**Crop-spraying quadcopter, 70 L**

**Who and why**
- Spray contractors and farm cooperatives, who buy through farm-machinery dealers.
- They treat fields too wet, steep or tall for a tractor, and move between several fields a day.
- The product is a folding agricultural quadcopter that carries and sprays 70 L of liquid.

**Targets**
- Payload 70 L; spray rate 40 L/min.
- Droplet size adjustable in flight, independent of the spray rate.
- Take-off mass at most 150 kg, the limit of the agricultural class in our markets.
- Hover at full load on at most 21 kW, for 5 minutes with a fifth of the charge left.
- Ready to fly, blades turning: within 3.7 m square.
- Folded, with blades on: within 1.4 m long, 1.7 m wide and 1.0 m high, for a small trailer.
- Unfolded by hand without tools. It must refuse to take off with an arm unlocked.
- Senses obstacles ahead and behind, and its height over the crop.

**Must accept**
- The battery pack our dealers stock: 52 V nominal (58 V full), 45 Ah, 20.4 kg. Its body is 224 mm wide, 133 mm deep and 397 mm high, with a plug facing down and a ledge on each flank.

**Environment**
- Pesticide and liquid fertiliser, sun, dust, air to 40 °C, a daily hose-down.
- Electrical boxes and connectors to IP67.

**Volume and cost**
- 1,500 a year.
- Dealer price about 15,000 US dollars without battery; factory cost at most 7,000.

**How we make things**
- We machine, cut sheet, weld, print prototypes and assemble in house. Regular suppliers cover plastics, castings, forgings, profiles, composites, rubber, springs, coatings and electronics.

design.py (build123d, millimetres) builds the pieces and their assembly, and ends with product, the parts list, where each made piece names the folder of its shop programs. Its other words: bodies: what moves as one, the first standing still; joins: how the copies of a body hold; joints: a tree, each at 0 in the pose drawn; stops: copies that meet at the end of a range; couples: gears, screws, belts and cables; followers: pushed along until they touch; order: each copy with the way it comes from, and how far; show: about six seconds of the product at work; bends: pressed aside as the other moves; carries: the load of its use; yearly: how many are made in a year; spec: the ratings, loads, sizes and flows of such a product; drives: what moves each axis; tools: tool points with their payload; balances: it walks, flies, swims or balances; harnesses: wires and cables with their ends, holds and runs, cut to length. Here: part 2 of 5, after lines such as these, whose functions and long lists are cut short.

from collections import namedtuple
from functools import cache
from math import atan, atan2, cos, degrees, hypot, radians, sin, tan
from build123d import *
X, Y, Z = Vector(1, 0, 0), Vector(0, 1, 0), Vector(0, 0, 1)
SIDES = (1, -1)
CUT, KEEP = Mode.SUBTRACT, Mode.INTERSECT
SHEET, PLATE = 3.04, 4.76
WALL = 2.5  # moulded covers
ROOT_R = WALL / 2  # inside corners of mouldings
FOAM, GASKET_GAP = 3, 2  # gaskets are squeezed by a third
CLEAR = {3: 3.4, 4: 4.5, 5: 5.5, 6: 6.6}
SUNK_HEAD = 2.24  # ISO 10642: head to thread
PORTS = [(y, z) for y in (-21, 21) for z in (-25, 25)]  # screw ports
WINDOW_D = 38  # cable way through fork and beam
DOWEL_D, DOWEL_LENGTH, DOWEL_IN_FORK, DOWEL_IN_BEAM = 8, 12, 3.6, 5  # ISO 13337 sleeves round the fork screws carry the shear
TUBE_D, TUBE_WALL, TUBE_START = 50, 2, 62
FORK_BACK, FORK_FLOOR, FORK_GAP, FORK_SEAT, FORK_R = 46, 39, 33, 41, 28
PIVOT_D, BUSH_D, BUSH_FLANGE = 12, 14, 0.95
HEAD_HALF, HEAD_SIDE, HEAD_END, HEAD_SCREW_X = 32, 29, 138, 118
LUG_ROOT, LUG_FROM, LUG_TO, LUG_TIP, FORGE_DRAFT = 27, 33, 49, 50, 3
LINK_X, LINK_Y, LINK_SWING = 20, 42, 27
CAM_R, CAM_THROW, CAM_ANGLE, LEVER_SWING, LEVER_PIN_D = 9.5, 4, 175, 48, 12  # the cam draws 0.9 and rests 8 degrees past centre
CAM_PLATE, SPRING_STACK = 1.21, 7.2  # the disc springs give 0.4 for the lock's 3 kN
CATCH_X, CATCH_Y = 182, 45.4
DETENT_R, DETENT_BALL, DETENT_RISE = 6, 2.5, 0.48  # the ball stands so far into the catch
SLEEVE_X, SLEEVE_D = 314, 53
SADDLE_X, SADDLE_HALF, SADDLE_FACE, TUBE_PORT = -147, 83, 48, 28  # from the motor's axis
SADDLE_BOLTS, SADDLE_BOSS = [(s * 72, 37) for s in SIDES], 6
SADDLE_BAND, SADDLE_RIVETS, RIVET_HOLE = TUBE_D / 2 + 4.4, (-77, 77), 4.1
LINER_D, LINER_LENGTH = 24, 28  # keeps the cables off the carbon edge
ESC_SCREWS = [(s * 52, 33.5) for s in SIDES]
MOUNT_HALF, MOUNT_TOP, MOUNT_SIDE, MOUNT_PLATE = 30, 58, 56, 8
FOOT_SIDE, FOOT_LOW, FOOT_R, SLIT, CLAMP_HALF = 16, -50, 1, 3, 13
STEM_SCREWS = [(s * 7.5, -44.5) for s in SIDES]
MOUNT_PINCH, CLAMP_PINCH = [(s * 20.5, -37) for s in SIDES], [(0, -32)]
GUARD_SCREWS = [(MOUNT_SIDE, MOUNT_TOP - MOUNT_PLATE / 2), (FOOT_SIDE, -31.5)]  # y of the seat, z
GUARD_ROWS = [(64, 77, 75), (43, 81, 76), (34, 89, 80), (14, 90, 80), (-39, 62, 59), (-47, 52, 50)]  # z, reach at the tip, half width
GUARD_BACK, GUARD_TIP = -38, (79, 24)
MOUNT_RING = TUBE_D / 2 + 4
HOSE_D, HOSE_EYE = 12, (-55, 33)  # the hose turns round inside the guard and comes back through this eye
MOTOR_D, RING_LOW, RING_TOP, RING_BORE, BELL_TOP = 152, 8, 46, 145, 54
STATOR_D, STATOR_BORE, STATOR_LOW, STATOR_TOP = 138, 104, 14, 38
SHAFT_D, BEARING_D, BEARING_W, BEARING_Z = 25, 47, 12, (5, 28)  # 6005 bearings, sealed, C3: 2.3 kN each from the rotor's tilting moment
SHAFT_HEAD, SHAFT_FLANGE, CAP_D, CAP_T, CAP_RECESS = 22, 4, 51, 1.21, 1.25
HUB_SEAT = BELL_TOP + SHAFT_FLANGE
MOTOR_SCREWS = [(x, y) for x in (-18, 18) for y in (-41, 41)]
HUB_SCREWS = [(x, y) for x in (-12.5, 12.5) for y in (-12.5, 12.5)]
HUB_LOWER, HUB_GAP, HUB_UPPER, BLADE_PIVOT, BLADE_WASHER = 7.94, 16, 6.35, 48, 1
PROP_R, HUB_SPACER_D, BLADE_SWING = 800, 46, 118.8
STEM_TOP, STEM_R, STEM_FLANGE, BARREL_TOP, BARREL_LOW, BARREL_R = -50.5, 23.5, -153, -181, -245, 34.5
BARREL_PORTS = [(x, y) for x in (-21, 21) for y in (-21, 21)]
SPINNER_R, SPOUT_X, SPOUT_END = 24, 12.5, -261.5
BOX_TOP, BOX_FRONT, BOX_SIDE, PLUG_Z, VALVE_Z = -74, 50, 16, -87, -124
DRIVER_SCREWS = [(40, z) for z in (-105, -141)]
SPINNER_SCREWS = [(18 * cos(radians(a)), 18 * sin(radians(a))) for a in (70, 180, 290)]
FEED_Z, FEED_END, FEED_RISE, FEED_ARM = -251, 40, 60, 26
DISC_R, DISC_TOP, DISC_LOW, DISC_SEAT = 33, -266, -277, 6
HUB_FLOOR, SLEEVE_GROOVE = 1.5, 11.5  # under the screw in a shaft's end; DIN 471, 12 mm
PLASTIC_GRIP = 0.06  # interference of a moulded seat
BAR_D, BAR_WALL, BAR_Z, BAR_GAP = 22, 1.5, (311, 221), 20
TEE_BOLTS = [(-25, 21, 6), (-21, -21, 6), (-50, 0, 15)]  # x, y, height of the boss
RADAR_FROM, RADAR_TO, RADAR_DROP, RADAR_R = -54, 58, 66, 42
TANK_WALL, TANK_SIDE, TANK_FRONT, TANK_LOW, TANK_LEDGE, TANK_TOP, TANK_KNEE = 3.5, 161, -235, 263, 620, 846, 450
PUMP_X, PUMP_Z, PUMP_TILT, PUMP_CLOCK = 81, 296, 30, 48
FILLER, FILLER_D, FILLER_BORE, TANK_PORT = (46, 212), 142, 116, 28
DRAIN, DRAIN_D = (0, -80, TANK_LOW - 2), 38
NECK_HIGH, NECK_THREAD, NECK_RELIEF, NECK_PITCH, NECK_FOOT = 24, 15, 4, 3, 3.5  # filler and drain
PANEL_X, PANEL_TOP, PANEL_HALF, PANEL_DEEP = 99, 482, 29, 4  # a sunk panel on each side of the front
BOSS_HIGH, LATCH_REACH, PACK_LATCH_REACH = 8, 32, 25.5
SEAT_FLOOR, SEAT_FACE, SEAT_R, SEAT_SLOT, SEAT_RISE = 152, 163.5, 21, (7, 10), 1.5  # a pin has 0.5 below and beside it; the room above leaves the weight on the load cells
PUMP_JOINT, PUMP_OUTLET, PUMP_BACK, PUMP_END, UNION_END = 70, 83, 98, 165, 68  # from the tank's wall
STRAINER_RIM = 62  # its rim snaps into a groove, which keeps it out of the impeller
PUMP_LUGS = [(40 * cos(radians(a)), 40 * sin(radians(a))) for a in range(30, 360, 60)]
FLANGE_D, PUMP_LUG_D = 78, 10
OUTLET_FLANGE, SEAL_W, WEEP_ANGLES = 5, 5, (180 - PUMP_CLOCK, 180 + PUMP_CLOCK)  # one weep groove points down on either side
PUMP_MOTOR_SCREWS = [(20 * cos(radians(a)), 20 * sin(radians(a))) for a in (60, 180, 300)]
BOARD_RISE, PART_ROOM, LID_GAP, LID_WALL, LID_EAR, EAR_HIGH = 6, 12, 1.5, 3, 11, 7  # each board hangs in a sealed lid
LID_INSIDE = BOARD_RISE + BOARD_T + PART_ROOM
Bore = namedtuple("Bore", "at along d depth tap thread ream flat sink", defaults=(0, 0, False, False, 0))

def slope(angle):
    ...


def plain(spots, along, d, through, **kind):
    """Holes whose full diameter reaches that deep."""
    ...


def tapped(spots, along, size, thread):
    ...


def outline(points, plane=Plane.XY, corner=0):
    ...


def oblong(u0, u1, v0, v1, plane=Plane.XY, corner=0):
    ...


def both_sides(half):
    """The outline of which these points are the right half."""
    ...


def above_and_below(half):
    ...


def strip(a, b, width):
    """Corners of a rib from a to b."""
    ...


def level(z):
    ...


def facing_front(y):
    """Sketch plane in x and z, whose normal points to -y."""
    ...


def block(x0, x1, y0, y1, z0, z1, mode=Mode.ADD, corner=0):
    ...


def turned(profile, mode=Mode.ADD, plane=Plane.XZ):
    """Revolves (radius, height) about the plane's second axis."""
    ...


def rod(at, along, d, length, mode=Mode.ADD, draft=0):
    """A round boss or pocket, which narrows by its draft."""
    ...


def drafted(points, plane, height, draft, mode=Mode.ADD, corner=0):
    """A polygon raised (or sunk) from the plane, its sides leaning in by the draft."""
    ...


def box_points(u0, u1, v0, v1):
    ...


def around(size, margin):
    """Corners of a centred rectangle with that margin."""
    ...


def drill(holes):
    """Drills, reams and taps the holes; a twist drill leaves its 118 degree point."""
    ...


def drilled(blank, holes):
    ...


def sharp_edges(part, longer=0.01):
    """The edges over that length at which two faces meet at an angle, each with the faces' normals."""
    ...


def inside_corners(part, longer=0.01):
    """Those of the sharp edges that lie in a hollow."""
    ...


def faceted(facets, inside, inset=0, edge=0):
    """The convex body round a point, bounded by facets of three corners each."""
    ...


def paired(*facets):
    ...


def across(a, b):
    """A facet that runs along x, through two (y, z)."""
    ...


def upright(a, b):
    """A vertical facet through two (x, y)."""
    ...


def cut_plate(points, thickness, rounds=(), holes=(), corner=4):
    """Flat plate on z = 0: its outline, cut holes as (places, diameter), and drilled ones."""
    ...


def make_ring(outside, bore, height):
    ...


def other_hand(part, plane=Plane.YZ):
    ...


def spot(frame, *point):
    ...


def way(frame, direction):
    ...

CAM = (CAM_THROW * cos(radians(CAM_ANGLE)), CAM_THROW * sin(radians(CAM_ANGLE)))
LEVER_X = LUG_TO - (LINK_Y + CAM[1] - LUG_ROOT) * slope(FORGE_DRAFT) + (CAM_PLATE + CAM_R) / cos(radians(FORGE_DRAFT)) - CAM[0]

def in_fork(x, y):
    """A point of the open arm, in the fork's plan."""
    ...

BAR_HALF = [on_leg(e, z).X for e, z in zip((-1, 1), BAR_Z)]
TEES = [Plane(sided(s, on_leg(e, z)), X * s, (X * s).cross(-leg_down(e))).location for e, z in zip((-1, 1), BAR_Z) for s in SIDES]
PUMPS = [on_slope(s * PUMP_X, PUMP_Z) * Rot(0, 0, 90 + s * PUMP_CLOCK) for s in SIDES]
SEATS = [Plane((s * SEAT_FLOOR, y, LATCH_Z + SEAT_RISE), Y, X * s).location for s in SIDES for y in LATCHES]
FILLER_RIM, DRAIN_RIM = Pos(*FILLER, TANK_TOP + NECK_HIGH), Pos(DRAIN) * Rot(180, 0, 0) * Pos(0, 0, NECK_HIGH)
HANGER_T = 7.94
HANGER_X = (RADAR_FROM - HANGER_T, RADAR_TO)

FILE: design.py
def crossbar_holes(k):
    normal = way(TEES[2 * k], Z)
    ends = plain([X * s * (BAR_HALF[k] + TEE_BOLTS[2][0]) + normal * BAR_D / 2 for s in SIDES], -normal, CLEAR[4], BAR_D + 1)
    return ends + plain([(x + HANGER_T / 2, -BAR_D / 2, 0) for x in HANGER_X] if k else [(s * 126, -BAR_D / 2, 0) for s in SIDES], Y, CLEAR[4], BAR_D + 1)


def crossbar(k):
    with BuildPart() as bar:
        with BuildSketch(Plane.YZ):
            Circle(BAR_D / 2)
            Circle(BAR_D / 2 - BAR_WALL, mode=CUT)
        extrude(amount=round(BAR_HALF[k]) - BAR_GAP, both=True)
        drill(crossbar_holes(k))
    return bar.part


def make_front_crossbar():
    return crossbar(0)


def make_rear_crossbar():
    return crossbar(1)


HANGER_EYE = 17
HANGER_SCREWS = [(0, 4), (0, -14)]
HANGER_HOLES = [*plain([(-HANGER_EYE, RADAR_DROP, HANGER_T / 2)], X, 4.2, 8), *tapped([(HANGER_EYE, RADAR_DROP, HANGER_T / 2)], -X, 4, 8)]


def make_radar_hanger():
    shape = both_sides([(11, -25), (14, RADAR_DROP - 22), (HANGER_EYE, RADAR_DROP - 12), (HANGER_EYE, RADAR_DROP + 9), (8, RADAR_DROP + HANGER_EYE)])
    return cut_plate(shape, HANGER_T, [([(0, RADAR_DROP)], BAR_D + 0.3), ([(0, 27)], 13), (HANGER_SCREWS, 5.8)], HANGER_HOLES)


# ================================================================ folding joint
def stop_face(y):
    """Where the arm's lug meets the fork."""
    return LUG_FROM + (y - LUG_ROOT) * slope(FORGE_DRAFT), y


LINK_STOP = spot(Pos(LINK_X, LINK_Y, 0) * Rot(0, 0, LINK_SWING), 11, 5, 0)  # pin that ends the link's swing
FORK_LUG, LUG_DRAFT, LINK_SLOT, SLOT_FLOOR = 14, 1.5, 3.6, -21
FORK_HOLES = [
    *plain([(-FORK_FLOOR, 0, 0)], -X, WINDOW_D, 8, flat=True),
    *(h for s in SIDES for h in plain([(0, 0, s * (FORK_SEAT + 3))], Z * -s, 24, 3, flat=True)),
    *plain([(0, 0, FORK_SEAT)], -Z, BUSH_D, 2 * FORK_SEAT + 1, ream=True),
]
FORK_JIG_HOLES = [
    *plain([(-FORK_BACK, y, z) for y, z in PORTS], X, CLEAR[6], 8),
    *plain([(-FORK_BACK, y, z) for y, z in PORTS], X, DOWEL_D, DOWEL_IN_FORK),
    *plain([(*in_fork(LINK_X, LINK_Y), FORK_LUG)], -Z, 6, 2 * FORK_LUG + 1, ream=True),
    *plain([(*in_fork(LINK_STOP.X, LINK_STOP.Y), FORK_LUG)], -Z, 4, 2 * FORK_LUG + 1, ream=True),
]


def fork_forging():
    """Base, two ears, and one lug for the lock; the dies part at the back of the base."""
    back, floor = Plane.YZ.offset(-FORK_BACK), Plane.YZ.offset(-FORK_FLOOR)
    with BuildSketch() as ear_plan:
        Circle(FORK_R)
        add(outline(above_and_below([(1.5, FORK_R - 0.1), (-FORK_BACK, FORK_R + 2.5)])))
    lug_plan = outline([(-FORK_BACK, 29), (-13, 31), in_fork(*stop_face(HEAD_SIDE + 2)), in_fork(*stop_face(57)), (-FORK_BACK, 68)])
    with BuildPart() as lug:
        drafted(box_points(20, 80, -FORK_LUG, FORK_LUG), floor, 50, LUG_DRAFT)
        extrude(lug_plan, 50, both=True, mode=KEEP)
    with BuildPart() as fork:
        drafted(box_points(-40, 40, FORK_GAP - 2.4, FORK_SEAT + 2.6), floor, FORK_FLOOR + FORK_R + 1, 1.5)
        extrude(ear_plan.sketch, 50, mode=KEEP)
        mirror(about=Plane.XY)
        add(lug.part)
        drafted(above_and_below([(69, 15.5), (32, 44.5), (-32, 44.5)]), back, FORK_BACK - FORK_FLOOR, FORGE_DRAFT)
    return fork.part


def make_fork():
    with BuildPart() as fork:
        add(fork_forging())
        for s in SIDES:
            block(-FORK_FLOOR, 40, -40, 40, s * 25, s * FORK_GAP, CUT)
        block(SLOT_FLOOR, 20, 22, 75, -LINK_SLOT, LINK_SLOT, CUT)
        drill(FORK_HOLES + FORK_JIG_HOLES)
    return fork.part


ARM_HEAD_HOLES = [
    *plain([(0, 0, HEAD_HALF)], -Z, PIVOT_D, 2 * HEAD_HALF + 1, ream=True),
    *(h for s in SIDES for h in tapped([(HEAD_SCREW_X, 0, s * HEAD_SIDE)], Z * -s, 4, 6)),
]
SWITCH_HOLE = plain([(HEAD_SCREW_X, HEAD_SIDE, 0)], -Y, 4.2, 6)
HEAD_PASSAGE, HEAD_BORE, HEAD_THROAT = 44, TUBE_D + 0.2, 18  # the tube is bonded with a 0.1 glue line


def arm_head_forging():
    """Two cheeks, a block with a star lattice on its folding side, the tube's banded sleeve and the slotted lock lug."""
    side = above_and_below([(TUBE_START + 2, HEAD_HALF + 2.4), (-34, HEAD_HALF + 2.4), (-34, 21), (HEAD_THROAT - 1.6, 21)])
    with BuildSketch() as plan:
        Circle(FORK_R)
        add(outline([(-3, 0.2 - FORK_R), (HEAD_THROAT, -HEAD_HALF), (70, -HEAD_HALF), (70, HEAD_SIDE), (HEAD_THROAT, HEAD_SIDE), (-1, FORK_R - 0.1)]))
    with BuildPart() as head:
        drafted(side, Plane.XZ, HEAD_HALF + 1, FORGE_DRAFT)
        drafted(side, Plane.XZ, -HEAD_HALF, FORGE_DRAFT)
        extrude(plan.sketch, 40, both=True, mode=KEEP)
        bands = [(HEAD_SIDE + r, x + u) for x in (86, 102) for r, u in ((-0.4, 0), (1, 1.5), (1, 6.5), (-0.4, 8))]
        turned([(0, 55), (HEAD_SIDE - 0.4, 55), *bands[:-1], (HEAD_SIDE, 110), (HEAD_SIDE, HEAD_END + 3), (0, HEAD_END + 3)], plane=Plane((0, 0, 0), Y, -Z))
        for s in SIDES:
            split(bisect_by=Plane((HEAD_END + 1.5, 0, 0), z_dir=(1, s * slope(FORGE_DRAFT), 0)), keep=Keep.BOTTOM)
        drafted(box_points(LUG_FROM, LUG_TO, -18, 18), facing_front(LUG_ROOT), LUG_ROOT - LUG_TIP, FORGE_DRAFT)
        drafted(box_points(25, 55, -3.5, 3.5), facing_front(LINK_Y - 3), -15, -FORGE_DRAFT, CUT)
        for turn in range(0, 360, 90):
            star = Plane(facing_front(-HEAD_HALF).location * Pos(40, 0, 0) * Rot(0, 0, turn))
            wide, high = (19, 25) if turn % 180 == 0 else (25, 19)
            for cell in ([(3.5, 1.2), (wide, 1.2), (wide, high - 3)], [(1.2, 3.5), (wide - 3, high), (1.2, high)]):
                drafted(cell, star, -5, 6, CUT, 1.4)
    return head.part


def make_arm_head():
    with BuildPart() as head:
        add(arm_head_forging())
        block(-40, 150, -60, 60, -HEAD_HALF, HEAD_HALF, KEEP)
        rod((HEAD_THROAT - 4, 0, 0), X, HEAD_PASSAGE, HEAD_END, CUT)
        rod((TUBE_START, 0, 0), X, HEAD_BORE, HEAD_END, CUT)
        drill(ARM_HEAD_HOLES + SWITCH_HOLE)
    return head.part


PIVOT_END_PLAY = 0.25  # the washer seats on the sleeve, so that the screw never pinches the fork's ears
SLEEVE_LENGTH, SLEEVE_R = 2 * FORK_SEAT + PIVOT_END_PLAY, (PIVOT_D - 0.04) / 2
PIVOT_SLEEVE = [(SLEEVE_R - 0.6, SLEEVE_LENGTH), (SLEEVE_R, SLEEVE_LENGTH - 0.6), (SLEEVE_R, 0), (9, 0), (9, -3)]
PIVOT_SLEEVE_HOLES = tapped([(0, 0, SLEEVE_LENGTH)], -Z, 6, 12)


def make_pivot_sleeve():
    """Hardened sleeve nut on which the arm folds; 370 MPa at full thrust."""
    with BuildPart() as sleeve:
        turned([(0, SLEEVE_LENGTH), *PIVOT_SLEEVE, (0, -3)])
        drill(PIVOT_SLEEVE_HOLES)
    return sleeve.part


LEVER_HALF, LEVER_BACK = 16, 8.5
LEVER_HOLES = plain([(0, 0, LEVER_HALF + 0.5)], -Z, BUSH_D, 2 * LEVER_HALF + 2, ream=True)
LEVER_BUSH, LEVER_UNDER = 8, -4


def lever_casting():
    """Two cam cheeks under a back that tapers into the handle; the back's edge stops on the link when open."""
    heel = (3 - LEVER_BACK * cos(radians(LEVER_SWING))) / sin(radians(LEVER_SWING))
    tip, foot = CATCH_X - 10 - LEVER_X, HEAD_SIDE - LINK_Y
    plan = [(-7, 8), (-5.5, 11.5), (22, 11.5), (52, 3), (84, 5), (92, 3), (tip, 3), (tip + 0.2, -3), (71, -3), (70, foot), (66, foot), (65, LEVER_UNDER), (50, LEVER_UNDER), (22, -9.1), (-4, -9.1)]
    with BuildPart() as hollow:
        drafted(above_and_below([(44, 3.5), (32, 7), (-16, 7)]), facing_front(-10), -24, 1.5)
        extrude(outline([(-18, -11), (46, -11), (46, 1.5), (24, LEVER_BACK), (heel, LEVER_BACK), (heel, 15), (-18, 15)]), 20, both=True, mode=KEEP)
    with BuildPart() as lever:
        with BuildSketch():
            add(outline(plan))
            with Locations(CAM):
                Circle(CAM_R)
        extrude(amount=20, both=True)
        drafted(above_and_below([(tip + 2, 7), (88, 7), (84, 9), (52, 8), (22, LEVER_HALF), (-16, LEVER_HALF)]), facing_front(foot), -26, 1, KEEP)
        add(hollow.part, mode=CUT)
    return lever.part


def make_lock_lever():
    return drilled(lever_casting(), LEVER_HOLES)


LEVER_PIN_R = (LEVER_PIN_D - 0.05) / 2
PIN_TIP, PIN_HEAD, E_CLIP_GROOVE = LEVER_HALF + 3, -LEVER_HALF - 1.5, 8  # DIN 6799
LEVER_PIN = [(LEVER_PIN_R - 0.5, PIN_TIP), (LEVER_PIN_R, PIN_TIP - 0.5), (LEVER_PIN_R, -LEVER_HALF), (7, -LEVER_HALF), (7, PIN_HEAD)]
NUT_SEAT = 5
LEVER_PIN_HOLES = [*plain([(NUT_SEAT + 1, 0, 0)], -X, 13, 1, flat=True), *plain([(NUT_SEAT, 0, 0)], -X, 6.1, LEVER_PIN_D)]
LEVER_PIN_TAP = tapped([Z * PIN_HEAD], Z, 4, 17)


def make_lever_pin():
    """The link passes through it; the nut and disc springs on its spot face set the lock's preload, and a nylon-tipped screw keeps it from swivelling"""
    with BuildPart() as pin:
        turned([(0, PIN_TIP), *LEVER_PIN, (0, PIN_HEAD)])
        turned(box_points(E_CLIP_GROOVE / 2, 6, LEVER_HALF, LEVER_HALF + CIRCLIP_W), CUT)
        drill(LEVER_PIN_HOLES + LEVER_PIN_TAP)
    return pin.part


def make_cam_plate():
    """Hard face of the arm's lug, slotted for the link"""
    return cut_plate(both_sides([(16.5, 3), (16.5, 22.5), (4.3, 22.5), (4.3, 11)]), CAM_PLATE, corner=1.5)


CATCH_RING_T = 7.94
CATCH_RING_HOLES = tapped([(CATCH_Y, y, CATCH_RING_T / 2) for y in (0, -DETENT_R)], -X, 4, 10.5)


def make_catch_ring():
    with BuildPart() as ring:
        with BuildSketch():
            Circle(TUBE_D / 2 + 4)
            add(oblong(20, CATCH_Y, -DETENT_R - 4, 6))
            fillet(vertices().filter_by(lambda v: v.X > 20), 1.5)
            Circle(TUBE_D / 2 + 0.1, mode=CUT)
        extrude(amount=CATCH_RING_T)
        drill(CATCH_RING_HOLES)
    return ring.part


CATCH_T = 3.5


def make_catch():
    """Turn button over the lever's tip, with a thumb ridge; a sprung ball clicks into one dimple when it is shut, and into the other when open."""
    with BuildPart() as catch:
        drafted(above_and_below([(17, 7.5), (-4, 7.5), (-17, 5)]), Plane.XY, CATCH_T, 2, corner=2.5)
        drafted(box_points(12.5, 16, -6, 6), level(CATCH_T), 7, 2)
        for s in SIDES:
            drafted(box_points(6, 13.5, s * 4.6 - 1.2, s * 4.6 + 1.2), level(CATCH_T), 6, 2)
        rod((0, 0, 0), Z, 5.2, CATCH_T, CUT)
        for along in (X, Y):
            rod(along * DETENT_R, Z, 2, 0.8, CUT, 45)
    return catch.part


def make_wear_sleeve():
    return make_ring(SLEEVE_D, TUBE_D - 1, 48)


# ================================================================ motor pod
def foot_holes(pinch):
    """Pinch screws across the slit, and the threads for an atomizer's stem."""
    return [
        *plain([(x, -FOOT_SIDE, z) for x, z in pinch], Y, CLEAR[5], FOOT_SIDE - 0.8),
        *tapped([(x, FOOT_SIDE, z) for x, z in pinch], -Y, 5, FOOT_SIDE),
        *(h for s in SIDES for h in tapped([(x, s * FOOT_SIDE, z) for x, z in STEM_SCREWS], Y * -s, 4, 10)),
    ]


def tube_clamp():
    """Section of a slit ring on a foot."""
    with BuildSketch() as clamp:
        Circle(MOUNT_RING)
        add(oblong(-FOOT_SIDE, FOOT_SIDE, FOOT_LOW, -15, corner=FOOT_R))
        Circle(TUBE_D / 2, mode=CUT)
        add(oblong(-SLIT, SLIT, FOOT_LOW - 1, -20), mode=CUT)
    return clamp.sketch


MOTOR_MOUNT_HOLES = [
    *foot_holes(MOUNT_PINCH),
    *(h for s in SIDES for h in tapped([Y * s * MOUNT_RING], Y * -s, 4, 6)),
    *plain([(*p, MOUNT_TOP) for p in MOTOR_SCREWS], -Z, CLEAR[6], MOUNT_PLATE + 1),
    *(h for s in SIDES for h in tapped([(0, s * y, z) for y, z in GUARD_SCREWS], Y * -s, 4, 9)),
]
ATOMIZER_CLAMP_HOLES = foot_holes(CLAMP_PINCH)


def make_motor_mount():
    """Truss between the tube clamp and the motor's table, with an eye for the hose; two screws key it to the tube."""
    under = MOUNT_TOP - MOUNT_PLATE
    with BuildPart() as mount:
        with BuildSketch(Plane.YZ):
            add(tube_clamp())
            add(oblong(-MOUNT_SIDE, MOUNT_SIDE, under, MOUNT_TOP, corner=0.8))
            for s in SIDES:
                add(outline(strip((s * 26, 7), (s * 32, under + 2), 4)))
                add(outline(strip((s * 2, 27), (s * 24, under + 2), 4)))
            add(outline(strip((HOSE_EYE[0] + 2, HOSE_EYE[1] + 5), (5 - MOUNT_SIDE, under + 2), 3.2)))
            with Locations(HOSE_EYE):
                Circle(HOSE_D / 2 + 2.5)
                Circle(HOSE_D / 2 + 0.1, mode=CUT)
            Circle(TUBE_D / 2, mode=CUT)
        extrude(amount=MOUNT_HALF, both=True)
        drill(MOTOR_MOUNT_HOLES)
    return mount.part


def make_atomizer_clamp():
    with BuildPart() as clamp:
        extrude(Plane.YZ * tube_clamp(), CLAMP_HALF, both=True)
        drill(ATOMIZER_CLAMP_HOLES)
    return clamp.part


FOOT_CAP_HOLES = [h for s in SIDES for h in plain([(s * STEM_SCREWS[0][0], s * (FOOT_SIDE + 4), STEM_SCREWS[0][1])], Y * -s, CLEAR[4], 5)]


def foot_cap_moulding():
    """Covers the atomizer's seat on a front arm."""
    with BuildPart() as cap:
        drafted(box_points(-MOUNT_HALF - 3, MOUNT_HALF + 3, -FOOT_SIDE - 2.9, FOOT_SIDE + 2.9), level(FOOT_LOW - WALL), 10.8, -0.5, corner=3)
        drafted(box_points(-MOUNT_HALF - FOOT_R, MOUNT_HALF + FOOT_R, -FOOT_SIDE, FOOT_SIDE), level(FOOT_LOW), 12, -0.5, CUT)
        fillet(inside_corners(cap.part), FOOT_R)
        for s in SIDES:
            drafted(box_points(-13, 13, s * (FOOT_SIDE + 0.08), s * (FOOT_SIDE + 2.99)), level(FOOT_LOW + 8.3), 2.5, 1)
    return cap.part


def make_foot_cap():
    return drilled(foot_cap_moulding(), FOOT_CAP_HOLES)


def guard_body(inset):
    """The creased bowl under a motor, with two flat facets beside its tip, toward +y."""
    rows = [(z, a - inset * k, b - inset * k) for (z, a, b), k in zip(GUARD_ROWS, (1, 1.15, 1.15, 1.05, 1.15, 0.4))]
    rows[0], rows[-1] = (rows[0][0] + inset, *rows[0][1:]), (rows[-1][0] + inset, *rows[-1][1:])
    with BuildPart() as bowl:
        for z, reach, half in rows:
            with BuildSketch(level(z)):
                Ellipse(reach, half, rotation=180)
        loft(ruled=True)
        for origin, normal in (((0, 0, GUARD_ROWS[-1][0] + 0.1), (0, 0.02, -1)), ((56, 55, 0), (0.58, 0.68, -0.45)), ((60, 58, 26), (0.66, 0.75, 0.06))):
            split(bisect_by=Plane(origin, z_dir=normal).offset(-inset), keep=Keep.BOTTOM)
    return bowl.part


@cache
def guard_half(tip_hole, tip_floor):
    wells = [((0, y, z), 8.4) for y, z in GUARD_SCREWS] + [((GUARD_TIP[0], 0, GUARD_TIP[1]), 7.6)]
    with BuildPart() as room:
        add(guard_body(WALL))
        for at, d in wells:
            rod(at, Y, d + 4, 70, CUT, -0.8)
    with BuildPart() as guard:
        add(guard_body(0))
        add(room.part, mode=CUT)
        drafted(box_points(GUARD_BACK, 120, -70, GUARD_ROWS[0][0] - 0.1), Plane.XZ, -90, 1, KEEP)
        extrude(outline([(-45, -1), (39, -1), (33, 27), (GUARD_BACK + 2, 27), (GUARD_BACK, 42)], level(-39.5)), -15, mode=CUT)  # the stem passes here
        for at, d in wells:
            hole, floor = (CLEAR[4], 3) if at[1] else (tip_hole, tip_floor)
            rod(Vector(at) + Y * floor, Y, d, 80, CUT, -0.8)
            rod(at, Y, hole, floor, CUT, 0.6)
    return guard.part


def guard_moulding(side):
    """The half toward +y has the tip screw's head, the other its thread."""
    return guard_half(3.9, 3) if side > 0 else other_hand(guard_half(2.9, 7.2), Plane.XZ)


def guard_drain(side):
    return plain([(15, side * 64, GUARD_SCREWS[1][1])], Y * -side, 4, 12)


def make_guard_a():
    return drilled(guard_moulding(1), guard_drain(1))


def make_guard_b():
    return drilled(guard_moulding(-1), guard_drain(-1))


SADDLE_HOLES = [*plain([(x, SADDLE_FACE, z) for x, z in ESC_SCREWS], -Y, CLEAR[3], 4), *plain([(x, 0, SADDLE_BAND) for x in SADDLE_RIVETS], -Z, RIVET_HOLE, 6)]


def saddle_moulding():
    """Half sleeve with a ribbed shelf for the speed controller; two of them clamp the tube, and are riveted to it at both ends."""
    r, top = TUBE_D / 2, 38
    with BuildPart() as chevrons:
        for x, lean in ((-62, 22), (-14, -22), (14, 22), (62, -22)):
            drafted(strip((x + lean, -31), (x, -14), 4), Plane.XY, 31, 1)
        rod((-SADDLE_HALF, 0, 0), X, TUBE_D + 9, 2 * SADDLE_HALF, KEEP)
    with BuildPart() as ribs:
        for x, start in (*((x, -11) for x in range(22, 59, 12)), (81, 5)):
            for s in SIDES:
                drafted(box_points(s * x - 1.4, s * x + 1.4, start, SADDLE_FACE - 1), Plane.XY, top, 0.6)
        split(bisect_by=Plane((0, 4, r + 6.5), z_dir=(0, -0.14, 1)), keep=Keep.BOTTOM)
    with BuildPart() as saddle:
        band = [(0, SADDLE_HALF + 0.8), (SADDLE_BAND, SADDLE_HALF), (SADDLE_BAND, SADDLE_HALF - 11), (r + 3, SADDLE_HALF - 13)]
        turned(above_and_below(band), plane=Plane((0, 0, 0), Y, -Z))
        add(ribs.part)
        drafted(box_points(0.3 - SADDLE_HALF, SADDLE_HALF - 0.3, r, SADDLE_FACE - 1), Plane.XY, 3.3, 1)
        drafted(box_points(-SADDLE_HALF, SADDLE_HALF, SADDLE_FACE - 3.6, SADDLE_FACE), Plane.XY, top, 0.5)
        rod((0, 15, 0), Y, LINER_D + 6, SADDLE_FACE - 16)
        split(bisect_by=Plane.XY, keep=Keep.TOP)
        fillet(inside_corners(saddle.part, 2.3).filter_by(lambda e: abs(e.center().X) < SADDLE_HALF - 2 and e.geom_type != GeomType.CIRCLE), ROOT_R)
        add(chevrons.part)
        for s in SIDES:
            drafted(box_points(s * 19, s * 72.5, 2, 5.2), level(r), 4.3, 1)
            drafted(box_points(s * 20, s * 60, -11.6, -9), level(r), 3.6, 1)
        for p in SADDLE_BOLTS:
            rod((*p, 0), Z, 10, SADDLE_BOSS, draft=1)
            rod((*p, 0), Z, CLEAR[4], SADDLE_BOSS, CUT)
        split(bisect_by=level(0.3), keep=Keep.TOP)
        rod((-100, 0, 0), X, TUBE_D, 200, CUT)
        rod((0, 0, 0), Y, LINER_D, 60, CUT)
        rod((0, 0, 15), Z, 23, 20, CUT, 2)  # way out for the atomizer leads
    return saddle.part


def make_saddle_half():
    return drilled(saddle_moulding(), SADDLE_HOLES)


# ================================================================ rotor
CARRIER_HOLES = tapped([(*p, 0) for p in MOTOR_SCREWS], Z, 6, 13.5)
TOWER_TOP, TOWER_BORE = BEARING_Z[1] + BEARING_W, 43
TOWER_SEAT = BEARING_D - 0.01  # K7 for a 6005


def carrier_casting():
    """Bearing tower and stator drum on a vented floor"""
    drum = STATOR_BORE / 2
    with BuildPart() as carrier:
        turned([(21.2, 0), (drum + 3, 0), (drum + 2.7, STATOR_LOW), (drum + 0.9, STATOR_LOW + 0.6), (drum + 0.5, STATOR_TOP), (drum - 3, STATOR_TOP), (drum - 3.8, 4),
                (27.6, 4), (27, TOWER_TOP), (20.4, TOWER_TOP)])
        for x, y in MOTOR_SCREWS:
            rod((x, y, 0), Z, 12.5, 11, draft=2)
            drafted(strip((0.56 * x, 0.56 * y), (0.88 * x, 0.88 * y), 4.4), level(3), 24, 1.5)
            rod((x, y, 0), Z, 4.6, 11, CUT, 1.5)
        for a in (-30, 0, 30, 90, 150, 180, 210, 270):
            rod((38 * cos(radians(a)), 38 * sin(radians(a)), 0), Z, 13.5, 4, CUT, -3)
    return carrier.part


def make_stator_carrier():
    seat, land = TOWER_SEAT / 2, TOWER_BORE / 2
    with BuildPart() as carrier:
        add(carrier_casting())
        turned(box_points(STATOR_BORE / 2, 60, STATOR_LOW, 50), CUT)
        turned([(0, 0), (CAP_D / 2 + 0.1, 0), (CAP_D / 2 + 0.1, CAP_RECESS), (seat, CAP_RECESS), (seat, BEARING_Z[0] + BEARING_W), (land, BEARING_Z[0] + BEARING_W),
                (land, BEARING_Z[1]), (seat, BEARING_Z[1]), (seat, TOWER_TOP - 0.5), (seat + 0.5, TOWER_TOP), (0, TOWER_TOP)], CUT)
        drill(CARRIER_HOLES)
    return carrier.part


BELL_HOLES = tapped([(*p, BELL_TOP) for p in HUB_SCREWS], -Z, 5, 14)
BELL_SPIGOT = RING_TOP - 3.5


def bell_casting():
    """Spoked lid of the outrunner; its windows fan air through the stator."""
    rim = MOTOR_D / 2
    with BuildPart() as bell:
        turned([(11.8, TOWER_TOP - 0.5), (15.2, TOWER_TOP - 0.5), (15.4, 43), (17.5, 43), (17.8, 49), (60, 49), (68.6, 47), (69, BELL_SPIGOT), (RING_BORE / 2 + 0.5, BELL_SPIGOT),
                (RING_BORE / 2 + 0.7, RING_TOP), (rim, RING_TOP), (rim - 0.1, 48), (rim - 4, 51.5), (60, BELL_TOP - 0.3), (30, BELL_TOP - 0.3), (29.5, BELL_TOP + 0.5), (11.4, BELL_TOP + 0.5)])
        for p in HUB_SCREWS:
            rod((*p, 50), -Z, 11, 7.5, draft=2)
            rod((*p, 42), Z, 3.9, 13, CUT, 1.5)
        for a in range(0, 360, 45):
            spoke = Plane(Rot(0, 0, a))
            drafted(above_and_below([(57, 15), (33, 6)]), spoke.offset(48), 7, -3, CUT, 4)
            drafted(box_points(24, 68, -1.8, 1.8), Plane(Rot(0, 0, a + 22.5)).offset(50), -5, 3)
    return bell.part


def make_bell():
    with BuildPart() as bell:
        add(bell_casting())
        turned(box_points(RING_BORE / 2, 80, 40, RING_TOP), CUT)
        turned([(0, 38), (16, 38), (16, TOWER_TOP), (SHAFT_D / 2, TOWER_TOP), (SHAFT_D / 2, BELL_TOP), (32, BELL_TOP), (32, 60), (0, 60)], CUT)
        drill(BELL_HOLES)
    return bell.part


SHAFT_END, SHAFT_PRESS, SHAFT_TOP = 1.8, 0.03, HUB_SEAT + 5
JOURNAL = SHAFT_D + 0.008  # k5 for a 6005
MOTOR_SHAFT = [(JOURNAL / 2 - 0.6, SHAFT_END), (JOURNAL / 2, SHAFT_END + 0.6), (JOURNAL / 2, TOWER_TOP + 0.5), ((SHAFT_D + SHAFT_PRESS) / 2, TOWER_TOP + 1),
               ((SHAFT_D + SHAFT_PRESS) / 2, BELL_TOP), (HUB_SPACER_D / 2, BELL_TOP), (HUB_SPACER_D / 2, HUB_SEAT)]
SHAFT_PILOT = [(SHAFT_HEAD / 2 - 0.5, SHAFT_TOP), (SHAFT_HEAD / 2, SHAFT_TOP - 0.5), (SHAFT_HEAD / 2, HUB_SEAT)]
SHAFT_BORE = Bore(Z * SHAFT_END, Z, 16, 48)
SHAFT_HOLES = plain([(*p, HUB_SEAT) for p in HUB_SCREWS], -Z, 5.2, SHAFT_FLANGE + 1)
CIRCLIP_GROOVE, SHAFT_CLIP_W = 23.9, 1.3  # DIN 471, 25 mm
CIRCLIP_W = 1.1


def make_motor_shaft():
    """Hollow; its flange is clamped between bell and hub, so the propeller's moment goes straight into it"""
    with BuildPart() as shaft:
        turned([(0, SHAFT_END), *MOTOR_SHAFT, *reversed(SHAFT_PILOT), (0, SHAFT_TOP)])
        turned(box_points(CIRCLIP_GROOVE / 2, SHAFT_D, BEARING_Z[0] - SHAFT_CLIP_W, BEARING_Z[0]), CUT)
        drill([SHAFT_BORE, *SHAFT_HOLES])
    return shaft.part


def make_bearing_cap():
    with BuildPart() as cap:
        rod((0, 0, 0), Z, CAP_D, CAP_T)
    return cap.part


HUB_OUTLINE = both_sides([(14, -26), (BLADE_PIVOT + 19, -17), (BLADE_PIVOT + 19, 17), (14, 26)])
LOWER_HUB_HOLES = [*plain([(s * BLADE_PIVOT, 0, 0) for s in SIDES], Z, 10.1, HUB_LOWER + 1, sink=SUNK_HEAD * 10), *plain([(*p, HUB_LOWER) for p in HUB_SCREWS], -Z, 5.2, HUB_LOWER + 1)]
UPPER_HUB_HOLES = [*plain([(s * BLADE_PIVOT, 0, HUB_UPPER) for s in SIDES], -Z, 10.1, HUB_UPPER + 1), *plain([(*p, HUB_UPPER) for p in HUB_SCREWS], -Z, 5.2, HUB_UPPER + 1)]


def make_lower_hub_plate():
    return cut_plate(HUB_OUTLINE, HUB_LOWER, [([(0, 0)], SHAFT_HEAD + 0.3)], LOWER_HUB_HOLES, 15)


def make_upper_hub_plate():
    return cut_plate(HUB_OUTLINE, HUB_UPPER, [([(0, 0)], 14)], UPPER_HUB_HOLES, 15)


HUB_SPACER_HOLES = [*plain([(0, 0, HUB_GAP)], -Z, 20, HUB_GAP + 1), *plain([(*p, HUB_GAP) for p in HUB_SCREWS], -Z, CLEAR[5], HUB_GAP + 1)]


def make_hub_spacer():
    with BuildPart() as spacer:
        rod((0, 0, 0), Z, HUB_SPACER_D, HUB_GAP)
        drill(HUB_SPACER_HOLES)
    return spacer.part


# ================================================================ atomizer
STEM_DRAFT, STEM_CHEEK, FLANGE_T = 0.6, FOOT_SIDE + 4, 4


def box_wall(size, z):
    """Where a drafted wall of the driver box lies at that height."""
    return size - (z - STEM_FLANGE) * slope(STEM_DRAFT)


STEM_HOLES = [
    *(h for s in SIDES for h in plain([(x, s * (STEM_CHEEK + 0.5), z) for x, z in STEM_SCREWS], Y * -s, CLEAR[4], 6)),
    *plain([(x, BOX_SIDE, z) for x, z in DRIVER_SCREWS], -Y, CLEAR[3], 4),
    *plain([(BOX_FRONT, 0, z) for z in (PLUG_Z, VALVE_Z)], -X, 12.5, 4),
]

def stem_moulding():
    """Hollow stem with two cheeks on top, the driver's box, a gusseted flange and the ribbed neck."""
    high, box = STEM_TOP - STEM_FLANGE, BOX_TOP - STEM_FLANGE
    root, neck = STEM_R + high * slope(STEM_DRAFT), STEM_FLANGE - BARREL_TOP
    with BuildPart() as gussets:
        for a in (62, 90, 118, 152, 180, 208, 242, 270, 298):
            drafted(box_points(20, 36, -1.3, 1.3), Plane(Rot(0, 0, a)).offset(STEM_FLANGE + 1), 26, 0.8)
        turned([(0, STEM_FLANGE), (BARREL_R, STEM_FLANGE), (BARREL_R - 0.5, STEM_FLANGE + 6), (root - 1, STEM_FLANGE + 26), (0, STEM_FLANGE + 26)], KEEP)
    with BuildPart() as stem:
        rod((0, 0, STEM_FLANGE), Z, 2 * root, high, draft=STEM_DRAFT)
        rod((0, 0, STEM_FLANGE), Z, 2 * BARREL_R + 1, FLANGE_T, draft=2)
        rod((0, 0, STEM_FLANGE), -Z, 63, neck, draft=STEM_DRAFT)
        add(gussets.part)
        drafted(box_points(10, BOX_FRONT, -BOX_SIDE, BOX_SIDE), level(STEM_FLANGE), box, STEM_DRAFT, corner=4)
        fillet(inside_corners(stem.part, FLANGE_T + 1), ROOT_R)
        for p in BARREL_PORTS:
            rod((*p, STEM_FLANGE), -Z, 9, neck, draft=STEM_DRAFT)
        for s in SIDES:
            drafted(box_points(-12, 12, s * FOOT_SIDE, s * (STEM_CHEEK + 0.05)), level(STEM_TOP), 11.5, 0.5)
        rod((0, 0, STEM_FLANGE), Z, 2 * (root - WALL), high - 3, CUT, STEM_DRAFT)
        drafted(box_points(16, BOX_FRONT - WALL, WALL - BOX_SIDE, BOX_SIDE - WALL), level(BARREL_TOP), box + neck - WALL, STEM_DRAFT, CUT)
        fillet(inside_corners(stem.part, 20).filter_by(lambda e: e.center().Z > STEM_FLANGE + 1 and abs(e.center().Y) < STEM_CHEEK), ROOT_R)  # the hollows, and between the cheeks
        add(neck_room(neck), mode=CUT)
        for p in BARREL_PORTS:
            rod((*p, BARREL_TOP), Z, 4.1, neck + FLANGE_T, CUT, 0.5)
    return stem.part


def neck_room(neck):
    with BuildPart() as room:
        rod((0, 0, BARREL_TOP), Z, 57.5, neck, draft=STEM_DRAFT)
        for p in BARREL_PORTS:
            rod((*p, STEM_FLANGE), -Z, 9, neck, CUT, STEM_DRAFT)
        fillet([edge for edge in sharp_edges(room.part) if edge.center().Z > BARREL_TOP + 1], ROOT_R)
    return room.part


def make_atomizer_stem():
    return drilled(stem_moulding(), STEM_HOLES)


BARREL_HOLES = [*tapped([(*p, BARREL_TOP) for p in BARREL_PORTS], -Z, 3, 10), *tapped([(*p, BARREL_LOW) for p in BARREL_PORTS], Z, 3, 10)]


def make_atomizer_barrel():
    """Fluted jacket; its inner sleeve takes the motor's heat through paste, and four webs and four screw bosses lead it out to the downwash."""
    bore = BARREL_R - 3.5
    with BuildPart() as barrel:
        with BuildSketch(level(BARREL_LOW)):
            Circle(BARREL_R)
            Circle(bore, mode=CUT)
            Circle(SPINNER_R + 2.2)
            with Locations(*BARREL_PORTS):
                Circle(4.2)
            with PolarLocations(bore - 2, 4):
                Rectangle(8, 2.5)
            fillet([v for v in vertices() if abs(hypot(v.X, v.Y) - bore) < 0.01], 1)
            Circle(SPINNER_R + 0.15, mode=CUT)
            with PolarLocations(BARREL_R + 0.8, 12):
                Circle(1.6, mode=CUT)
        extrude(amount=BARREL_TOP - BARREL_LOW)
        drill(BARREL_HOLES)
    return barrel.part


def feed_core():
    """The side core that forms the feed passage."""
    with BuildPart() as core:
        rod((FEED_END + 40, 0, FEED_Z), -X, 8.08, 48)
        rod((FEED_END - 8, 0, FEED_Z), -X, 7.4, FEED_END - SPOUT_X - 6.5, draft=0.8)
    return core.part


FEED_CAP_HOLES = plain([(SPOUT_X, 0, SPOUT_END)], Z, 6, FEED_Z - SPOUT_END)


def feed_cap_moulding():
    """Carries the motor, and leads the liquid in from the side to a spout over the upper disc's cone."""
    with BuildPart() as cap:
        turned([(7.5, BARREL_LOW), (BARREL_R - 0.3, BARREL_LOW), (BARREL_R, FEED_Z), (BARREL_R - 2, FEED_Z - 3), (BARREL_R - 3, FEED_Z - 3), (BARREL_R - 3.2, BARREL_LOW - 3), (7.6, BARREL_LOW - 3)])
        turned([(0, 7.8), (6, 8), (6, FEED_END - 0.2), (0, FEED_END)], plane=Plane((0, 0, FEED_Z), Y, -Z))
        rod((SPOUT_X, 0, FEED_Z), -Z, 8.6, FEED_Z - SPOUT_END, draft=1)
        rod((SPOUT_X, 0, SPOUT_END), Z, 4.4, 5, CUT, 1)
        drafted(box_points(8.1, BARREL_R - 2, -5.9, 5.9), level(FEED_Z), 4, -1)
        for p in BARREL_PORTS:
            rod((*p, BARREL_LOW - 3), -Z, 6.6, 8, CUT, -1)
        for p in [*BARREL_PORTS, *SPINNER_SCREWS]:
            rod((*p, BARREL_LOW), -Z, CLEAR[3], 3, CUT)
        add(feed_core(), mode=CUT)
    return cap.part


def make_feed_cap():
    return drilled(feed_cap_moulding(), FEED_CAP_HOLES)


def flatted(d, z, height, mode=Mode.ADD):
    """A shaft end, or its seat, with one driving flat."""
    with BuildSketch(level(z)) as section:
        Circle(d / 2)
        add(oblong(0.4 * d, d, -d, d), mode=CUT)
    extrude(section.sketch, height, mode=mode)


def make_toothed_disc():
    """Upper disc: its cone widens downward, so that it spins the liquid down to a lip inside the lower disc's vanes; its teeth break up what these throw out."""
    under, top, lip = DISC_TOP - 3, DISC_TOP + 3, DISC_LOW + 4
    with BuildPart() as disc:
        turned([(16.5, top), (19.5, lip), (20.5, lip), (21, under), (DISC_R, under), (DISC_R - 0.2, DISC_TOP - 1), (21, DISC_TOP + 0.5), (19, top)])
        rod((0, 0, under), Z, 18, top - under, draft=-1)
        for a in range(0, 360, 120):
            drafted(box_points(7, 18.6, -0.9, 0.9), Plane(Rot(0, 0, a)).offset(top), -5.5, 1)
        for a in range(0, 360, 12):
            drafted(box_points(DISC_R - 3, DISC_R - 0.3, -2.1, 2.1), Plane(Rot(0, 0, a)).offset(under), DISC_LOW + 2 - under, 1.5)
        flatted(12 - PLASTIC_GRIP, under, top - under, CUT)
    return disc.part


def make_vaned_disc():
    with BuildPart() as disc:
        turned([(0, DISC_LOW), (DISC_R - 4.5, DISC_LOW), (DISC_R - 4.6, DISC_LOW + 2.5), (5.3, DISC_LOW + 2.5), (5.1, DISC_LOW + 5.5), (0, DISC_LOW + 5.5)])
        for r in (10, 19):
            turned([(r, DISC_LOW), (r + 0.6, DISC_LOW + 0.7), (r + 2, DISC_LOW + 0.7), (r + 2.6, DISC_LOW)], CUT)
        for a in range(0, 360, 20):
            drafted(box_points(22, DISC_R - 5, -0.8, 0.8), Plane(Rot(0, 0, a)).offset(DISC_LOW + 2), 5, 1.5)
        flatted(5 - PLASTIC_GRIP, DISC_LOW + HUB_FLOOR, DISC_SEAT, CUT)
        rod((0, 0, DISC_LOW), Z, 3.2, HUB_FLOOR, CUT)
    return disc.part


# ================================================================ tank and pumps
TANK_FOOT = TANK_FRONT + (TANK_KNEE - TANK_LOW) * slope(PUMP_TILT)
SUMP_FACETS = [
    across((TANK_FRONT, 700), (TANK_FRONT, TANK_KNEE)), across((TANK_FRONT, TANK_KNEE), (TANK_FOOT, TANK_LOW)), across((0, TANK_LOW), (1, TANK_LOW)),
    across((-88, TANK_LOW), (236, 380)), across((236, 0), (236, 1)), across((0, 690), (1, 690)),
    *paired(upright((TANK_SIDE, 0), (TANK_SIDE, 1)), upright((TANK_SIDE, 120), (128, 236)), [(TANK_SIDE, -140, 285), (TANK_SIDE, 120, 440), (118, -88, TANK_LOW)]),
]
HOPPER_FACETS = [
    across((-262, 0), (-262, 1)), across((-262, 712), (115, TANK_TOP)), across((0, TANK_TOP), (1, TANK_TOP)), across((306, 0), (306, 1)), across((0, TANK_LEDGE), (1, TANK_LEDGE)),
    *paired(upright((194, 0), (194, 1)), upright((194, -226), (160, -262)), [(194, -200, 700), (194, 306, 690), (152, 306, TANK_TOP)]),
]
PANEL_FACETS = [across((0, 0), (PANEL_DEEP, -PANEL_DEEP)), across((PANEL_DEEP, -PANEL_DEEP), (13, -55)), across((0, -80), (1, -80)), across((-1, 0), (-1, 1)),
                *paired(upright((PANEL_HALF, 0), (PANEL_HALF - PANEL_DEEP, PANEL_DEEP)))]


def tank_body(inset):
    """The sump hangs between the beams; the hopper's ledge rests on the load cells; four recesses take the latch seats, and a low boss the drain."""
    with BuildPart() as body:
        add(faceted(SUMP_FACETS, (0, 0, 500), inset, 24))
        add(faceted(HOPPER_FACETS, (0, 0, 680), inset, 14))
        fillet([e for e in body.faces().filter_by(Plane.XY).sort_by_distance((0, 270, TANK_LEDGE + inset))[0].inner_wires()[0].edges()], 4 + inset)
        rod(Vector(DRAIN) + Z * inset, Z, DRAIN_D + 14 - 1.4 * inset, 32, draft=-20)
        add([Pos(s * PANEL_X, TANK_FRONT, PANEL_TOP) * faceted(PANEL_FACETS, (0, 0, -20), -inset) for s in SIDES], mode=CUT)
        for seat in SEATS:
            rod(spot(seat, 0, 0, -inset), way(seat, Z), 2 * SEAT_R + 3 + inset / 2, 14, CUT, -60)
    return body.part


TANK_HOLES = [h for port in [*PUMPS, DRAIN_RIM * Pos(0, 0, -NECK_HIGH)] for h in plain([port.position], way(port, -Z), TANK_PORT, TANK_WALL + 2, flat=True)]


def make_tank():
    with BuildPart() as tank:
        add(tank_body(0))
        add(tank_body(TANK_WALL), mode=CUT)
        rod((*FILLER, TANK_TOP), -Z, FILLER_BORE, 6, CUT)
        drill(TANK_HOLES)
    return tank.part


CAP_DEEP, CAP_WALL, CAP_RELIEF, RELIEF_END, THREAD_DEEP, WELD_MELT = 15, 3, 6, GASKET_GAP - 0.6, 1.6, 0.03
VENT_D = 12  # passes 40 L/min


def neck_moulding(d, port):
    """Spin-welded neck with a spigot for the tank's port; its rim is on z = 0."""
    r, foot, spigot = d / 2, -NECK_HIGH - WELD_MELT, port / 2 - 0.15
    with BuildPart() as neck:
        turned([(r - 4.7, 0), (r + 0.2, 0), (r + 0.5, foot), (spigot, foot), (spigot - 0.1, foot - 3), (spigot - 2.6, foot - 3), (spigot - 2.5, NECK_FOOT - NECK_HIGH), (r - 5, NECK_FOOT - NECK_HIGH)])
    return neck.part


def neck_profile(d):
    return [(d / 2 - 1, 0), (d / 2, -1), (d / 2, -NECK_THREAD - NECK_RELIEF), (d / 2 + 1, -NECK_THREAD - NECK_RELIEF)]


def screw_neck(d, port):
    """Its thread is chased on the lathe, as is the cap's"""
    with BuildPart() as neck:
        add(neck_moulding(d, port))
        turned([*neck_profile(d), (d / 2 + 1, 0)], CUT)
        turned(box_points(d / 2 - THREAD_DEEP - 0.3, d, -NECK_THREAD - NECK_RELIEF, -NECK_THREAD), CUT)
    return neck.part


def make_filler_neck():
    return screw_neck(FILLER_D, FILLER_BORE)


def make_drain_neck():
    return screw_neck(DRAIN_D, TANK_PORT)


def cap_moulding(d, rib, vent):
    """Ribbed screw cap; the neck's rim is on z = 0."""
    r, top = d / 2, GASKET_GAP + CAP_WALL
    with BuildPart() as cap:
        turned([(vent / 2, GASKET_GAP), (r - THREAD_DEEP - 0.1, GASKET_GAP), (r - THREAD_DEEP + 0.1, -CAP_DEEP), (r + 3.2, -CAP_DEEP), (r + 2.8, top - 1), (r + 1.8, top), (vent / 2, top)])
        for a in range(0, 360, 30):
            drafted(box_points(r + 1.5, r + 3 + rib, -1.8, 1.8), Plane(Rot(0, 0, a)).offset(-CAP_DEEP), CAP_DEEP + GASKET_GAP, 2)
    return cap.part


FILLER_CAP, DRAIN_CAP = (FILLER_D, 7, VENT_D), (DRAIN_D, 2, 0)


def screw_cap(d, rib, vent):
    """The relief behind its thread keeps the gasket."""
    with BuildPart() as cap:
        add(cap_moulding(d, rib, vent))
        rod(Z * RELIEF_END, -Z, d, CAP_DEEP + RELIEF_END, CUT)
        rod(Z * RELIEF_END, -Z, d + 0.6, CAP_RELIEF, CUT)
    return cap.part


def make_filler_cap():
    return screw_cap(*FILLER_CAP)


def make_drain_cap():
    return screw_cap(*DRAIN_CAP)


def make_latch_seat():
    """Spin-welded cone: a latch pin rides up its flank and drops into the square-walled slot"""
    high = SEAT_FACE - SEAT_FLOOR
    with BuildPart() as seat:
        turned([(0, -WELD_MELT), (8, -WELD_MELT), (8.3, high - 4), (17, 1.5), (17.2, -WELD_MELT), (SEAT_R, -WELD_MELT), (SEAT_R - 0.1, 3), (8.5, high), (0, high)])
        drafted(box_points(*(s * size / 2 for size in SEAT_SLOT for s in SIDES)), level(high), 3 - high, 0.5, CUT, 3)
    return seat.part


def make_tank_boss():
    """Spin-welded stud for a tapping screw"""
    with BuildPart() as boss:
        turned([(0, -WELD_MELT), (8, -WELD_MELT), (7.9, 2), (4.4, 2), (4.2, BOSS_HIGH), (1.4, BOSS_HIGH), (1.35, 1), (0, 1)])
    return boss.part


def pump_flange():
    with BuildSketch() as flange:
        Circle(FLANGE_D / 2)
        with Locations(*PUMP_LUGS):
            Circle(PUMP_LUG_D / 2)
        fillet([v for v in vertices() if abs(hypot(v.X, v.Y) - FLANGE_D / 2) < 0.01 < abs(v.Y)], 2.5)
    return flange.sketch


def make_tank_outlet():
    """Spin-welded suction neck; its flange closes the pump, clamped between volute and backing ring, and its groove takes an O-ring 60 x 2."""
    top = PUMP_JOINT
    with BuildPart() as outlet:
        turned([(0, -3), (TANK_PORT / 2 - 0.2, -3), (TANK_PORT / 2 - 0.1, 0), (16, 0), (17, top - 1), (0, top - 1)])
        for p, d in (((0, 0), FLANGE_D), *((lug, PUMP_LUG_D) for lug in PUMP_LUGS)):
            rod((*p, top), -Z, d, OUTLET_FLANGE, draft=1)
        turned([(32.4, top), (32.3, top - 1.6), (29.7, top - 1.6), (29.6, top)], CUT)
        turned([(0, top), (14, top), (13.9, STRAINER_RIM + 1), (14.14, STRAINER_RIM), (14.12, STRAINER_RIM - 1), (13.85, STRAINER_RIM - 2), (13, 4), (11.1, 2), (11, -3), (0, -3)], CUT)
        for p in PUMP_LUGS:
            rod((*p, top), -Z, CLEAR[4], OUTLET_FLANGE, CUT, 0.6)
    return outlet.part


BACKING_RING_HOLES = tapped([(*p, PLATE) for p in PUMP_LUGS], -Z, 4, PLATE + 2)


def make_backing_ring():
    """Takes the pump's screws behind the outlet's flange"""
    with BuildPart() as ring:
        extrude(pump_flange(), PLATE)
        rod((0, 0, 0), Z, 44, PLATE, CUT)
        drill(BACKING_RING_HOLES)
    return ring.part


def volute_core():
    """The side core that forms the delivery passage."""
    with BuildPart() as core:
        rod((100, 0, PUMP_OUTLET), -X, 12.6, 72, draft=0.6)
    return core.part


VOLUTE_PORT, UNION_FROM = 54, 32
VOLUTE_HOLES = tapped([(VOLUTE_PORT, 0, PUMP_OUTLET)], -X, 14, 30)  # the tap runs right through into the chamber


def volute_moulding():
    with BuildPart() as volute:
        turned([(0, PUMP_JOINT), (32.8, PUMP_JOINT), (33, PUMP_OUTLET), (32.6, PUMP_BACK), (0, PUMP_BACK)])
        turned([(0, 20), (10, 20), (10, VOLUTE_PORT - 0.1), (0, VOLUTE_PORT + 0.1)], plane=Plane((0, 0, PUMP_OUTLET), Y, -Z))
        for x, y in PUMP_LUGS:
            lug = Plane(Rot(0, 0, degrees(atan2(y, x)))).offset(PUMP_OUTLET)
            rod((x, y, PUMP_OUTLET), -Z, 9.4, PUMP_OUTLET - PUMP_JOINT, draft=1)
            drafted(box_points(31, 37, -1.6, 1.6), lug, PUMP_JOINT - PUMP_OUTLET, 1)
            rod((x, y, PUMP_JOINT), Z, CLEAR[4], 14, CUT, 0.6)
        turned([(0, PUMP_JOINT), (29.2, PUMP_JOINT), (28.8, PUMP_BACK - 3), (11, PUMP_BACK - 3), (10.8, PUMP_BACK - 9.5), (4, PUMP_BACK - 9.5), (4, PUMP_BACK - 7),
                (8, PUMP_BACK - 7), (8, PUMP_BACK), (0, PUMP_BACK)], CUT)  # seat of a shaft seal 6 x 16 x 5, and the weep chamber behind it
        for a in WEEP_ANGLES:
            drafted(box_points(7, 35, -1.5, 1.5), Plane(Rot(0, 0, a)).offset(PUMP_BACK), -1, 5, CUT)
        add(volute_core(), mode=CUT)
        for p in PUMP_MOTOR_SCREWS:
            rod((*p, PUMP_BACK), -Z, CLEAR[3], 3, CUT)
    return volute.part


def make_volute():
    return drilled(volute_moulding(), VOLUTE_HOLES)


IMPELLER_BACK = PUMP_BACK - 10.5


def make_impeller():
    """Open impeller with six swept vanes"""
    with BuildPart() as impeller:
        rod((0, 0, IMPELLER_BACK), -Z, 50, 2.5, draft=2)
        rod((0, 0, IMPELLER_BACK), -Z, 12, DISC_SEAT + HUB_FLOOR, draft=1)
        rod((0, 0, IMPELLER_BACK), -Z, 3.2, DISC_SEAT + HUB_FLOOR, CUT)
        for a in range(0, 360, 60):
            drafted(strip((10, 3), (22, -9), 2.6), Plane(Rot(0, 0, a)).offset(IMPELLER_BACK - 2), PUMP_JOINT + 3 - IMPELLER_BACK, 1)
        flatted(6 - PLASTIC_GRIP, IMPELLER_BACK, -DISC_SEAT, CUT)
    return impeller.part


# ================================================================ board lids and nose
def lid_casting(size, posts, ears, sockets, fins):
    """Finned lid in which a board hangs; its sockets stand through the top, and its ears bottom when the gasket is squeezed"""
    top = LID_INSIDE + WALL
    with BuildPart() as lid:
        drafted(around(size, LID_GAP + LID_WALL), level(GASKET_GAP), top - GASKET_GAP, 2.3, corner=6)
        for x, y in ears:
            root = [min(max(u, -length / 2), length / 2) for u, length in zip((x, y), size)]
            drafted(strip(root, (x, y), 6.5), level(GASKET_GAP), EAR_HIGH - GASKET_GAP, 2.5)
            for along, high in ((Z, EAR_HIGH - GASKET_GAP), (-Z, GASKET_GAP)):
                rod((x, y, GASKET_GAP), along, 8, high, draft=2.5)
            rod((x, y, EAR_HIGH), -Z, CLEAR[3], EAR_HIGH, CUT, -3.6)
        drafted(around(size, LID_GAP), level(GASKET_GAP), LID_INSIDE - GASKET_GAP, 2.3, CUT, 3)
        for p in posts:
            rod((*p, LID_INSIDE - PART_ROOM), Z, 6.5, PART_ROOM, draft=-2.8)
        for piece, p, _ in sockets.values():
            rod((*p, LID_INSIDE), Z, shell_of(piece)[0] + 0.2, WALL, CUT, -6)
        for x in fins[0]:
            drafted(box_points(x - 1.3, x + 1.3, *fins[1]), level(top), 7, 3)
    return lid.part
